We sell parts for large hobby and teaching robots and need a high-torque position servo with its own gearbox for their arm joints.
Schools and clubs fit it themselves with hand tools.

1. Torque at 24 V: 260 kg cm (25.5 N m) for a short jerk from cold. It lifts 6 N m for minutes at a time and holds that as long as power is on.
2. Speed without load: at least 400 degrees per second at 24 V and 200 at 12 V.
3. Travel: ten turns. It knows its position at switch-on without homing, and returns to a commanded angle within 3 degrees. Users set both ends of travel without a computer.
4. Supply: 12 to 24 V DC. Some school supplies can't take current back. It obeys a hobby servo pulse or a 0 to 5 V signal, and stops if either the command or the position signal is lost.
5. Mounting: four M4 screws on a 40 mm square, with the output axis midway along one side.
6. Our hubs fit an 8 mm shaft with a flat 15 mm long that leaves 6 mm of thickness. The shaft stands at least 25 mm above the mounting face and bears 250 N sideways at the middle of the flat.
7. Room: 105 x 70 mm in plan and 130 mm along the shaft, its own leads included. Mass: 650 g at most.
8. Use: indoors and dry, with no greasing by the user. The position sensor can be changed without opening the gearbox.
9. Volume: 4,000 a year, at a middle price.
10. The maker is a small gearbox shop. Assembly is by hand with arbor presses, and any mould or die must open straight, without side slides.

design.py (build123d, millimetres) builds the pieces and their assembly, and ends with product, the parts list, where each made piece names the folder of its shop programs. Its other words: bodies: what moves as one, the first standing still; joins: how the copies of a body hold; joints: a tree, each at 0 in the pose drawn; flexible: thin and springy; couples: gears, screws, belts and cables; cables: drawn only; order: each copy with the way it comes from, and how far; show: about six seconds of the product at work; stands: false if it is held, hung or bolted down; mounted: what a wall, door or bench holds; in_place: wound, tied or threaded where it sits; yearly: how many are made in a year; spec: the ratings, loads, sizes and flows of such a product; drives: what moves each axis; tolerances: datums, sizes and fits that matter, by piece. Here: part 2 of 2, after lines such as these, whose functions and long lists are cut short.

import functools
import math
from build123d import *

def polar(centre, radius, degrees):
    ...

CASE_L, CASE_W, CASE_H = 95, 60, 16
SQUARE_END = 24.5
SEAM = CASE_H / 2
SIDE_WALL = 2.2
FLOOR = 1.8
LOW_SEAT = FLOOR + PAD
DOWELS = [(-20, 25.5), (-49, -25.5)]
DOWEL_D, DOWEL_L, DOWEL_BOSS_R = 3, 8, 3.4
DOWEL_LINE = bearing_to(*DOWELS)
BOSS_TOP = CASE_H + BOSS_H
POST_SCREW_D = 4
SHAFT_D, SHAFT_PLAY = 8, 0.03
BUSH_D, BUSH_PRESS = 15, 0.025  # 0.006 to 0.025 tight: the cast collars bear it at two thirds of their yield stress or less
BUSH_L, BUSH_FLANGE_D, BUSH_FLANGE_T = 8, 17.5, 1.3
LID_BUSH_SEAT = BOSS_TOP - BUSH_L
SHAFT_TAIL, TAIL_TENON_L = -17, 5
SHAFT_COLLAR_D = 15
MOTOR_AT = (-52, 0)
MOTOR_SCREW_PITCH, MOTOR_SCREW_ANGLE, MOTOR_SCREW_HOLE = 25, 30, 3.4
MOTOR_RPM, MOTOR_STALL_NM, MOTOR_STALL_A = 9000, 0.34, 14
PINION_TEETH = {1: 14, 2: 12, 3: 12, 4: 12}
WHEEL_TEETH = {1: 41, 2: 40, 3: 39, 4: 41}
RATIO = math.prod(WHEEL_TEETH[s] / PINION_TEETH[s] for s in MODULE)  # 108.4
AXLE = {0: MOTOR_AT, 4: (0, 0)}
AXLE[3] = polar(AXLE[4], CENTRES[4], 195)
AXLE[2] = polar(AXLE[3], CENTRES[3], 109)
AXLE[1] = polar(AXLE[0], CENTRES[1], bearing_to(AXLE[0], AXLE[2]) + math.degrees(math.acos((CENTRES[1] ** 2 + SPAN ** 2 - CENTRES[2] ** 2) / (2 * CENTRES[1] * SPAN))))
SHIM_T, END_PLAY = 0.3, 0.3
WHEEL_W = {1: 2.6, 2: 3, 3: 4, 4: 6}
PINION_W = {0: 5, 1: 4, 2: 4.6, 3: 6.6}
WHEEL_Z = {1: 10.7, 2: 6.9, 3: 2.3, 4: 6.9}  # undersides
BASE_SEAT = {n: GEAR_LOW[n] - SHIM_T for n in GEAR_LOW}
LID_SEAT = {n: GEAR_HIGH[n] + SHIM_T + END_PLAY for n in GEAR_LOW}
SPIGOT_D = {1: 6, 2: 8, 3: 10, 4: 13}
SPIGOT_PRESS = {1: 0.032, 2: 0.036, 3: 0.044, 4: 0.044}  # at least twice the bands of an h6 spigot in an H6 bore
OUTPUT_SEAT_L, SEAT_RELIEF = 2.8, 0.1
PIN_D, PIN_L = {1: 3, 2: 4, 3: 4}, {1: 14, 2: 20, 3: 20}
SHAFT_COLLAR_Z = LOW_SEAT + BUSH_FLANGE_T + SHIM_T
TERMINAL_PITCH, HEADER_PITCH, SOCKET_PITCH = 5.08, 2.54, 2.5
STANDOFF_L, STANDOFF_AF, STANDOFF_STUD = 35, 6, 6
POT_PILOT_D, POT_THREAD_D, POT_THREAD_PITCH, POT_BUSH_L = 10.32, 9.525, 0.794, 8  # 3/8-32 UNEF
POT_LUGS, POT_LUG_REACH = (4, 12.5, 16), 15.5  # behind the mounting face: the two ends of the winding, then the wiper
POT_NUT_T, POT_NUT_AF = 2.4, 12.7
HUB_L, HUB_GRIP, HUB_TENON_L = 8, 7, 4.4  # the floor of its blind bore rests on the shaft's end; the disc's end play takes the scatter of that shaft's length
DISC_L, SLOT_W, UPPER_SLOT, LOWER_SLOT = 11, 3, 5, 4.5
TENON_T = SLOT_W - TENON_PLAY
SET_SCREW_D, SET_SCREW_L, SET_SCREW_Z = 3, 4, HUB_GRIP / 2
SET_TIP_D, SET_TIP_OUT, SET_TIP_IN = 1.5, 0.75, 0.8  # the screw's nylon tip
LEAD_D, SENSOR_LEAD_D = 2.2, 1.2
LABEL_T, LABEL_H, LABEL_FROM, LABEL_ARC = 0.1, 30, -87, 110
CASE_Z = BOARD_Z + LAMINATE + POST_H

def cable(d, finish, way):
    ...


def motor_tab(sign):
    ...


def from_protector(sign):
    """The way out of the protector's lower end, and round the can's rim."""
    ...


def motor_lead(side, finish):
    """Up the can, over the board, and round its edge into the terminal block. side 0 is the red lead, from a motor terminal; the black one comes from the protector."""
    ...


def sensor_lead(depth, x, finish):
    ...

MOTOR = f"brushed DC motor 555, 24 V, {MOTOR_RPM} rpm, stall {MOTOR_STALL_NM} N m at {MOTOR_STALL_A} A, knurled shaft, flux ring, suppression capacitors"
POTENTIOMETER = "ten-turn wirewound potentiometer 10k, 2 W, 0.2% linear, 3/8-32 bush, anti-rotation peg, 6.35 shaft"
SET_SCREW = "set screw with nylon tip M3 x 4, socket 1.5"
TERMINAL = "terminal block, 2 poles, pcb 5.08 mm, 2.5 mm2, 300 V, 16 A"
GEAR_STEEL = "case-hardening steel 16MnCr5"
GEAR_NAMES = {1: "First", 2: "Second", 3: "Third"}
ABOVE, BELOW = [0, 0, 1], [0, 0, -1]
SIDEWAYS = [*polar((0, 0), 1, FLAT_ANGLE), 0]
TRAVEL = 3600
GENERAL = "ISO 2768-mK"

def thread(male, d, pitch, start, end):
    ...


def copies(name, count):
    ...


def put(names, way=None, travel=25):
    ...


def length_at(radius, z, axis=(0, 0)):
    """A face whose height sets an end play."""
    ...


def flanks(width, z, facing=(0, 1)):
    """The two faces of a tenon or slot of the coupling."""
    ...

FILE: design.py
def half_tolerances(way, bush_seat, gear_seats, pin_band, *more):
    """Of a housing half: way is 1 for the lid and -1 for the base."""
    joint_face, dowel_z = [SQUARE_END - SIDE_WALL / 2, 0, SEAM], SEAM + 2 * way
    bush = [{"at": [0, 0, bush_seat + way * BUSH_L / 2], "size": "H6", "position": 0.03, "ra": 0.8}, length_at(BUSH_FLANGE_D / 2 - 0.3, bush_seat)]
    pins = [{"at": [*AXLE[n], z + way], "size": pin_band, "position": 0.03} for n, z in gear_seats.items()]
    seats = [length_at(PIN_D[n] / 2 + 1, z, AXLE[n]) for n, z in gear_seats.items()]
    return {"general": GENERAL, "datums": [joint_face, [*DOWELS[1], dowel_z], [*polar(DOWELS[0], DOWEL_D / 2, DOWEL_LINE + 90), dowel_z]], "features": [*bush, *pins, *seats, *more]}


def axle_joint(name, n):
    return {"name": name, "type": "hinge", "on": "frame", "moves": name, "at": [*AXLE[n], CASE_Z + SEAM], "axis": ABOVE}


product = {
    "name": "Ten-turn high-torque robot servo, 260 kg cm, 12 to 24 V",
    "yearly": 4000,
    "pieces": {
        "Base": {"folder": "base", "material": "aluminium A380", "finish": "cast aluminium"},
        "Lid": {"folder": "lid", "material": "aluminium A380", "finish": "cast aluminium"},
        "Output bush": {"folder": "output_bush", "material": "sintered steel", "finish": "grey steel"},
        "Output shaft": {"folder": "output_shaft", "material": "alloy steel 42CrMo4", "finish": "steel"},
        "Output wheel": {"folder": "output_wheel", "material": GEAR_STEEL, "finish": "steel"},
        **{f"{name} {kind}": {"folder": f"{name.lower()}_{kind}", "material": GEAR_STEEL, "finish": "steel"} for name in GEAR_NAMES.values() for kind in ("wheel", "pinion")},
        "Motor pinion": {"folder": "motor_pinion", "material": "alloy steel 42CrMo4", "finish": "steel"},
        "Coupling hub": {"folder": "coupling_hub", "material": "aluminium 6061-T6", "finish": "aluminium"},
        "Coupling disc": {"folder": "coupling_disc", "material": "acetal (POM)", "finish": "black plastic"},
        "Control board": {"folder": "control_board", "material": "FR4", "finish": "#8e1016 plastic"},
        "Sensor plate": {"folder": "sensor_plate", "material": "FR4", "finish": "#8e1016 plastic"},
        "Motor": {"bought": MOTOR, "material": "steel", "finish": "zinc steel", "grams": 211.5,
                  "threads": [thread(False, 3, 0.5, (*polar((0, 0), side * MOTOR_SCREW_PITCH / 2, MOTOR_SCREW_ANGLE), 0), (*polar((0, 0), side * MOTOR_SCREW_PITCH / 2, MOTOR_SCREW_ANGLE), -4)) for side in (-1, 1)]},
        "Motor shaft": {"bought": MOTOR, "material": "steel", "finish": "steel", "grams": 4.6},
        "Motor protector": {"bought": "bimetal thermal cut-out, opens at 70 C and resets itself, 24 V DC 10 A, 15 A briefly, 15 x 7 x 3.5, two leads", "material": "PBT, silver contacts",
                            "finish": "white plastic", "grams": 1.5},
        "Motor label": {"bought": "self-adhesive warning label 36 x 30, film", "material": "PET", "finish": "#d9cf1e plastic", "grams": 0.15, "flexible": True},
        "Cable tie": {"bought": "cable tie 3.6 x 200, nylon, 180 N", "material": "pa66", "finish": "black plastic", "grams": 0.8, "flexible": True},
        "Potentiometer": {"bought": POTENTIOMETER, "material": "PBT, brass bush", "finish": "#2038b0 plastic", "grams": 15,
                          "threads": [thread(True, POT_THREAD_D, POT_THREAD_PITCH, (0, 0, 1.5), (0, 0, POT_BUSH_L))]},
        "Potentiometer shaft": {"bought": POTENTIOMETER, "material": "nickel brass", "finish": "nickel", "grams": 5},
        "Toothed washer": {"bought": "internal tooth lock washer for 10 mm panel bushes, 10.5 x 14 x 0.6", "material": "spring steel", "finish": "nickel", "grams": 0.3},
        "Panel nut": {"bought": "thin panel nut 3/8-32, hexagon 12.7, 2.4 thick, brass", "material": "brass", "finish": "nickel", "grams": 1.5,
                      "threads": [thread(False, POT_THREAD_D, POT_THREAD_PITCH, (0, 0, 0), (0, 0, POT_NUT_T))]},
        "Standoff": {"bought": "male-female hexagon standoff M4 x 35 + 6, 6 across flats, brass", "material": "brass", "finish": "brass", "grams": 9,
                     "threads": [thread(True, POST_SCREW_D, 0.7, (0, 0, -1), (0, 0, -STANDOFF_STUD)), thread(False, POST_SCREW_D, 0.7, (0, 0, STANDOFF_L), (0, 0, STANDOFF_L - 6))]},
        "Case screw": {"bought": "ISO7045 M2.5x10"},
        "Motor screw with thread lock": {"bought": "ISO7045 M3x5"},
        "Plate screw": {"bought": "ISO7045 M4x6"},
        "Set screw": {"bought": SET_SCREW, "material": "steel, 45H", "finish": "blackened steel", "grams": 0.11, "threads": [thread(True, SET_SCREW_D, 0.5, (0, 0, SET_TIP_OUT), (0, 0, SET_SCREW_L))]},
        "Set screw tip": {"bought": SET_SCREW, "material": "pa66", "finish": "white plastic", "grams": 0.003},
        **{name: {"bought": f"hardened dowel pin {d} m6 x {length}, steel, ISO 8734", "material": "hardened steel, 60 HRC", "finish": "ground steel", "grams": grams}
           for name, d, length, grams in (("Dowel", DOWEL_D, DOWEL_L, 0.44), ("Small gear pin", PIN_D[1], PIN_L[1], 0.78), ("Gear pin", PIN_D[2], PIN_L[2], 1.97))},
        **{name: {"bought": f"shim ring {size} x {SHIM_T}, steel, DIN 988", "material": "steel strip, cold rolled", "finish": "steel", "grams": grams}
           for name, size, grams in (("Small shim", "3 x 6", 0.05), ("Gear shim", "4 x 8", 0.09), ("Output shim", "8 x 14", 0.24))},
        "Terminal block": {"bought": TERMINAL, "material": "pa66", "finish": "#6fb36a plastic", "grams": 0.5},
        "Terminal clamps": {"bought": TERMINAL, "material": "brass, tinned", "finish": "tin", "grams": 1.2},
        "Limit trimmer": {"bought": "cermet trimmer 3362P, 10k, 0.5 W", "material": "PBT", "finish": "#2a4cc0 plastic", "grams": 0.4},
        "Mode header": {"bought": "straight header strip, 2 pins at 2.54 mm", "material": "PBT, brass pins", "finish": "black plastic", "grams": 0.15},
        "Mode jumper": {"bought": "jumper link 2.54 mm", "material": "PBT, bronze contact", "finish": "black plastic", "grams": 0.1},
        "Command header": {"bought": "keyed board socket XH, 4 poles, 2.5 mm, 3 A", "material": "pa66", "finish": "white plastic", "grams": 0.4},
        "Sensor socket": {"bought": "keyed board socket XH, 3 poles, 2.5 mm, 3 A", "material": "pa66", "finish": "white plastic", "grams": 0.3},
        "Sensor plug": {"bought": "keyed crimp plug XH, 3 poles, 2.5 mm, 3 A", "material": "pa66", "finish": "white plastic", "grams": 0.3},
    },
    "bodies": {
        "frame": ["Base-1"],
        # The coupling's disc turns with the output, but can slide on both tenons
        "output": ["Output shaft-1", "Output wheel-1", "Coupling disc-1", "Coupling hub-1", "Set screw-1", "Set screw tip-1", "Potentiometer shaft-1"],
        **{f"{name.lower()} gear": [f"{name} pinion-1", f"{name} wheel-1"] for name in GEAR_NAMES.values()},
        "rotor": ["Motor shaft-1", "Motor pinion-1"],
    },
    "joins": [
        ["Output bush-1", "Base-1", "press"], ["Output bush-2", "Lid-1", "press"],
        *[[pin, "Base-1", "press"] for pin in (*copies("Dowel", 2), "Small gear pin-1", *copies("Gear pin", 2))],
        ["Motor pinion-1", "Motor shaft-1", "press"], ["Output wheel-1", "Output shaft-1", "press"],
        *[[f"{name} wheel-1", f"{name} pinion-1", "press"] for name in GEAR_NAMES.values()],
        *[[part, "Control board-1", "solder"] for part in (*copies("Terminal clamps", 2), *copies("Limit trimmer", 2), "Mode header-1", "Command header-1", "Sensor socket-1")],
        # Jumper and plug are pushed on and pulled off by hand: their contact springs hold them
        ["Mode jumper-1", "Mode header-1", "press"], ["Sensor plug-1", "Sensor socket-1", "press"],
        ["Cable tie-1", "Motor-1", "tie"], ["Cable tie-1", "Motor protector-1", "tie"], ["Motor label-1", "Motor-1", "glue"],
    ],
    "joints": [
        # Ten turns are the potentiometer's, from stop to stop; the trimmers set the working limits inside them, and the servo slows over the last 30 degrees before each.
        # The set screw's nylon tip, fitted dry at 0.1 N m, slips at about 0.2 N m without marking the shaft: 40 times the sensor's drag, and under half of what its stops bear.
        {**axle_joint("output", 4), "range": [-TRAVEL / 2, TRAVEL / 2]},
        *[axle_joint(f"{name.lower()} gear", n) for n, name in GEAR_NAMES.items()],
        axle_joint("rotor", 0),
    ],
    "couples": [
        {"follows": "third gear", "drive": "output", "ratio": -WHEEL_TEETH[4] / PINION_TEETH[4], "between": ["Third pinion-1", "Output wheel-1"]},
        {"follows": "second gear", "drive": "third gear", "ratio": -WHEEL_TEETH[3] / PINION_TEETH[3], "between": ["Second pinion-1", "Third wheel-1"]},
        {"follows": "first gear", "drive": "second gear", "ratio": -WHEEL_TEETH[2] / PINION_TEETH[2], "between": ["First pinion-1", "Second wheel-1"]},
        {"follows": "rotor", "drive": "first gear", "ratio": -WHEEL_TEETH[1] / PINION_TEETH[1], "between": ["Motor pinion-1", "First wheel-1"]},
    ],
    # Rated: 3 A and 72 W to lift it, for minutes at a time; 1.7 A and 5 W in the winding to hold it, without end. Without power the train can be driven backward.
    "drives": [{"joint": "output", "by": ["Motor-1", "Motor shaft-1"], "rated": 6, "peak": 25.5, "speed": round(6 * MOTOR_RPM / RATIO), "brake": False}],
    # Rails: 12 to 24 V from an outside supply at Terminal block-2, 3 A at the limit and 14 A at stall, through a 7 A time-lag fuse and a reverse-polarity MOSFET;
    #   9 V, 30 mA for the gate drivers, which work from 5 V up, and 5 V, 15 mA for controller, sensor and trimmers, from the board's regulators.
    # Motor: four-MOSFET bridge, Terminal block-1, red and black leads of 0.75 mm2, with Motor protector-1 in the black one. A shunt in the motor's line reads both ways.
    # Braking: the controller reads the supply rail; from 28 V on the board itself shorts the motor, so that what the supply can't take back heats the winding.
    # Potentiometer: low end, wiper and high end, black, yellow and red leads from Sensor plug-1, soldered to its lugs; the wiper goes to a 12-bit input.
    # Command: ground, 5 V, pulse and analogue at the keyed Command header-1. There is no brake, fan or stop button: an outside switch cuts the supply.
    # The controller's comparator reads the pulse against 1.5 V, so that receivers and controllers of 3 to 5 V all drive it.
    # The wiper reads 0.1 to 4.9 V, and any open lead takes it out of that band. That, a missing pulse or an analogue command under 0.1 V stops the servo with its motor shorted.
    # Position loop, travel limits and current limit are the controller's program, which is loaded at the test pads and is left out here
    "cables": [
        motor_lead(0, "red plastic"), motor_lead(1, "black plastic"), cable(LEAD_D, "black plastic", [*from_protector(1), (motor_tab(1), (1, -0.6, 0))]),
        *[sensor_lead(depth, x, f"{colour} plastic") for depth, x, colour in zip(POT_LUGS, (SOCKET_PITCH, -SOCKET_PITCH, 0), ("red", "black", "yellow"))],
    ],
    # All screws and studs but the set screw go in with medium thread lock, and teeth, pins and shims get 4 g of lithium grease before the lid closes
    # Zero, also after an overrun: with the set screw loose, the potentiometer is turned five turns from a stop, and the output's flat to its mid position.
    "order": [
        put(["Base-1"]),
        put(["Output bush-1", "Small gear pin-1", *copies("Gear pin", 2), *copies("Dowel", 2)], ABOVE),
        {"group": "motor", "steps": [put(["Motor-1", "Motor shaft-1"]), put(["Motor pinion-1"], ABOVE, 10), put(["Motor label-1"], [*polar((0, 0), 1, LABEL_FROM + LABEL_ARC / 2), 0])]},
        put(["@motor"], BELOW),
        put(copies("Motor screw with thread lock", 2), ABOVE),
        put(["Small shim-1", "Gear shim-1", "Gear shim-3", "Output shim-1"], ABOVE),
        *[step for name, side in (("Third", ABOVE), ("Second", BELOW), ("First", BELOW)) for step in (
            {"group": f"{name.lower()} gear", "steps": [put([f"{name} wheel-1"]), put([f"{name} pinion-1"], side, 12)]}, put([f"@{name.lower()} gear"], ABOVE))],
        {"group": "output", "steps": [put(["Output shaft-1"]), put(["Output wheel-1"], ABOVE, 50)]},
        put(["@output"], ABOVE, 45),
        put(["Small shim-2", "Gear shim-2", "Gear shim-4"], ABOVE),
        {"group": "lid", "steps": [put(["Lid-1"]), put(["Output bush-2"], BELOW)]},
        put(["@lid"], ABOVE, 50),
        put(copies("Case screw", 6), ABOVE),
        {"group": "board", "steps": [
            put(["Control board-1"]),
            put(["Terminal block-1", "Terminal clamps-1"], BELOW), put(["Terminal block-2", "Terminal clamps-2"], BELOW),
            put([*copies("Limit trimmer", 2), "Mode header-1", "Command header-1", "Sensor socket-1"], BELOW),
            put(["Mode jumper-1"], BELOW)]},
        put(["@board"], BELOW, 70),
        put(copies("Standoff", 4), BELOW, 45),
        {"group": "sensor", "steps": [put(["Sensor plate-1"]), put(["Potentiometer-1", "Potentiometer shaft-1"], BELOW), put(["Toothed washer-1"], ABOVE), put(["Panel nut-1"], ABOVE),
                                      put(["Coupling hub-1"], ABOVE), put(["Set screw-1", "Set screw tip-1"], SIDEWAYS), put(["Coupling disc-1"], ABOVE)]},
        put(["@sensor"], BELOW, 40),
        put(copies("Plate screw", 4), BELOW),
        put(["Sensor plug-1"], BELOW, 12),
        put(["Motor protector-1"], [0, 1, 0], 15),
        {"put": ["Cable tie-1"], "in_place": "tied"},
    ],
    "show": [{"move": {"output": 90}, "seconds": 0.6}, {"move": {"output": 930}, "seconds": 1.7, "steady": True}, {"move": {"output": -900}, "seconds": 3.7, "steady": True}],
    # Datums: the joint face and the two dowels; on the shaft, a journal and the wheel's shoulder. The lengths that set an end play hold 0.03, which leaves 0.1 to 0.5 of it.
    "tolerances": {
        "Base": half_tolerances(-1, LOW_SEAT, BASE_SEAT, "H7", {"at": [*MOTOR_AT, FLOOR / 2], "size": "H7", "position": 0.05}),
        "Lid": half_tolerances(1, LID_BUSH_SEAT, LID_SEAT, "H8"),
        "Output bush": {"general": GENERAL, "datums": [[BUSH_FLANGE_D / 2 - 0.5, 0, BUSH_FLANGE_T], [(BUSH_D + BUSH_PRESS) / 2, 0, BUSH_L / 2]],
                        "features": [{"at": [(BUSH_D + BUSH_PRESS) / 2, 0, BUSH_L / 2], "size": "h5"}, {"at": [SHAFT_D / 2, 0, BUSH_L / 2], "size": "H7"}, length_at(BUSH_D / 2, 0)]},
        "Output shaft": {"general": GENERAL, "datums": [[0, (SHAFT_D - SHAFT_PLAY) / 2, BOSS_TOP], [0, SHAFT_COLLAR_D / 2 - 0.5, WHEEL_Z[4]]],
                         "features": [{"at": [(SPIGOT_D[4] + SPIGOT_PRESS[4]) / 2, 0, WHEEL_Z[4] + 1], "size": "h6"}, length_at(SHAFT_COLLAR_D / 2 - 1, SHAFT_COLLAR_Z),
                                      *flanks(TENON_T, SHAFT_TAIL + 2)]},
        "Coupling hub": {"general": GENERAL, "features": flanks(TENON_T, HUB_L + 2)},
        "Coupling disc": {"general": GENERAL, "features": [*flanks(SLOT_W, DISC_L - 2), *flanks(SLOT_W, 2, (1, 0))]},
        "Output wheel": {"general": GENERAL, "datums": [[SPIGOT_D[4], 0, 0], [0, 0, OUTPUT_SEAT_L / 2]],
                         "features": [{"at": [0, 0, OUTPUT_SEAT_L / 2], "size": "H6"}, length_at(SPIGOT_D[4], WHEEL_W[4])]},
        **{f"{name} wheel": {"general": GENERAL, "features": [{"at": [0, 0, WHEEL_W[n] / 2], "size": "H6"}]} for n, name in GEAR_NAMES.items()},
        **{f"{name} pinion": {"general": GENERAL, "datums": [[PIN_D[n] / 2 + 0.7, 0, 0], [0, 0, PINION_W[n] / 2]],
                              "features": [{"at": [(SPIGOT_D[n] + SPIGOT_PRESS[n]) / 2, 0, PINION_W[n] + 1], "size": "h6"}, length_at(PIN_D[n] / 2 + 0.7, PINION_W[n] + WHEEL_W[n])]}
           for n, name in GEAR_NAMES.items()},
    },
    "stands": False,
    "mounted": ["Lid-1"],
    "spec": {"grams": 550, "volts": 24, "watts": 72, "size": [CASE_L, None, 117], "mates": [["Lid-1", "M4"], ["Lid-1", "holes 40"]],
             "loads": [{"joint": "output", "newton_metres": 25.5}]},
}
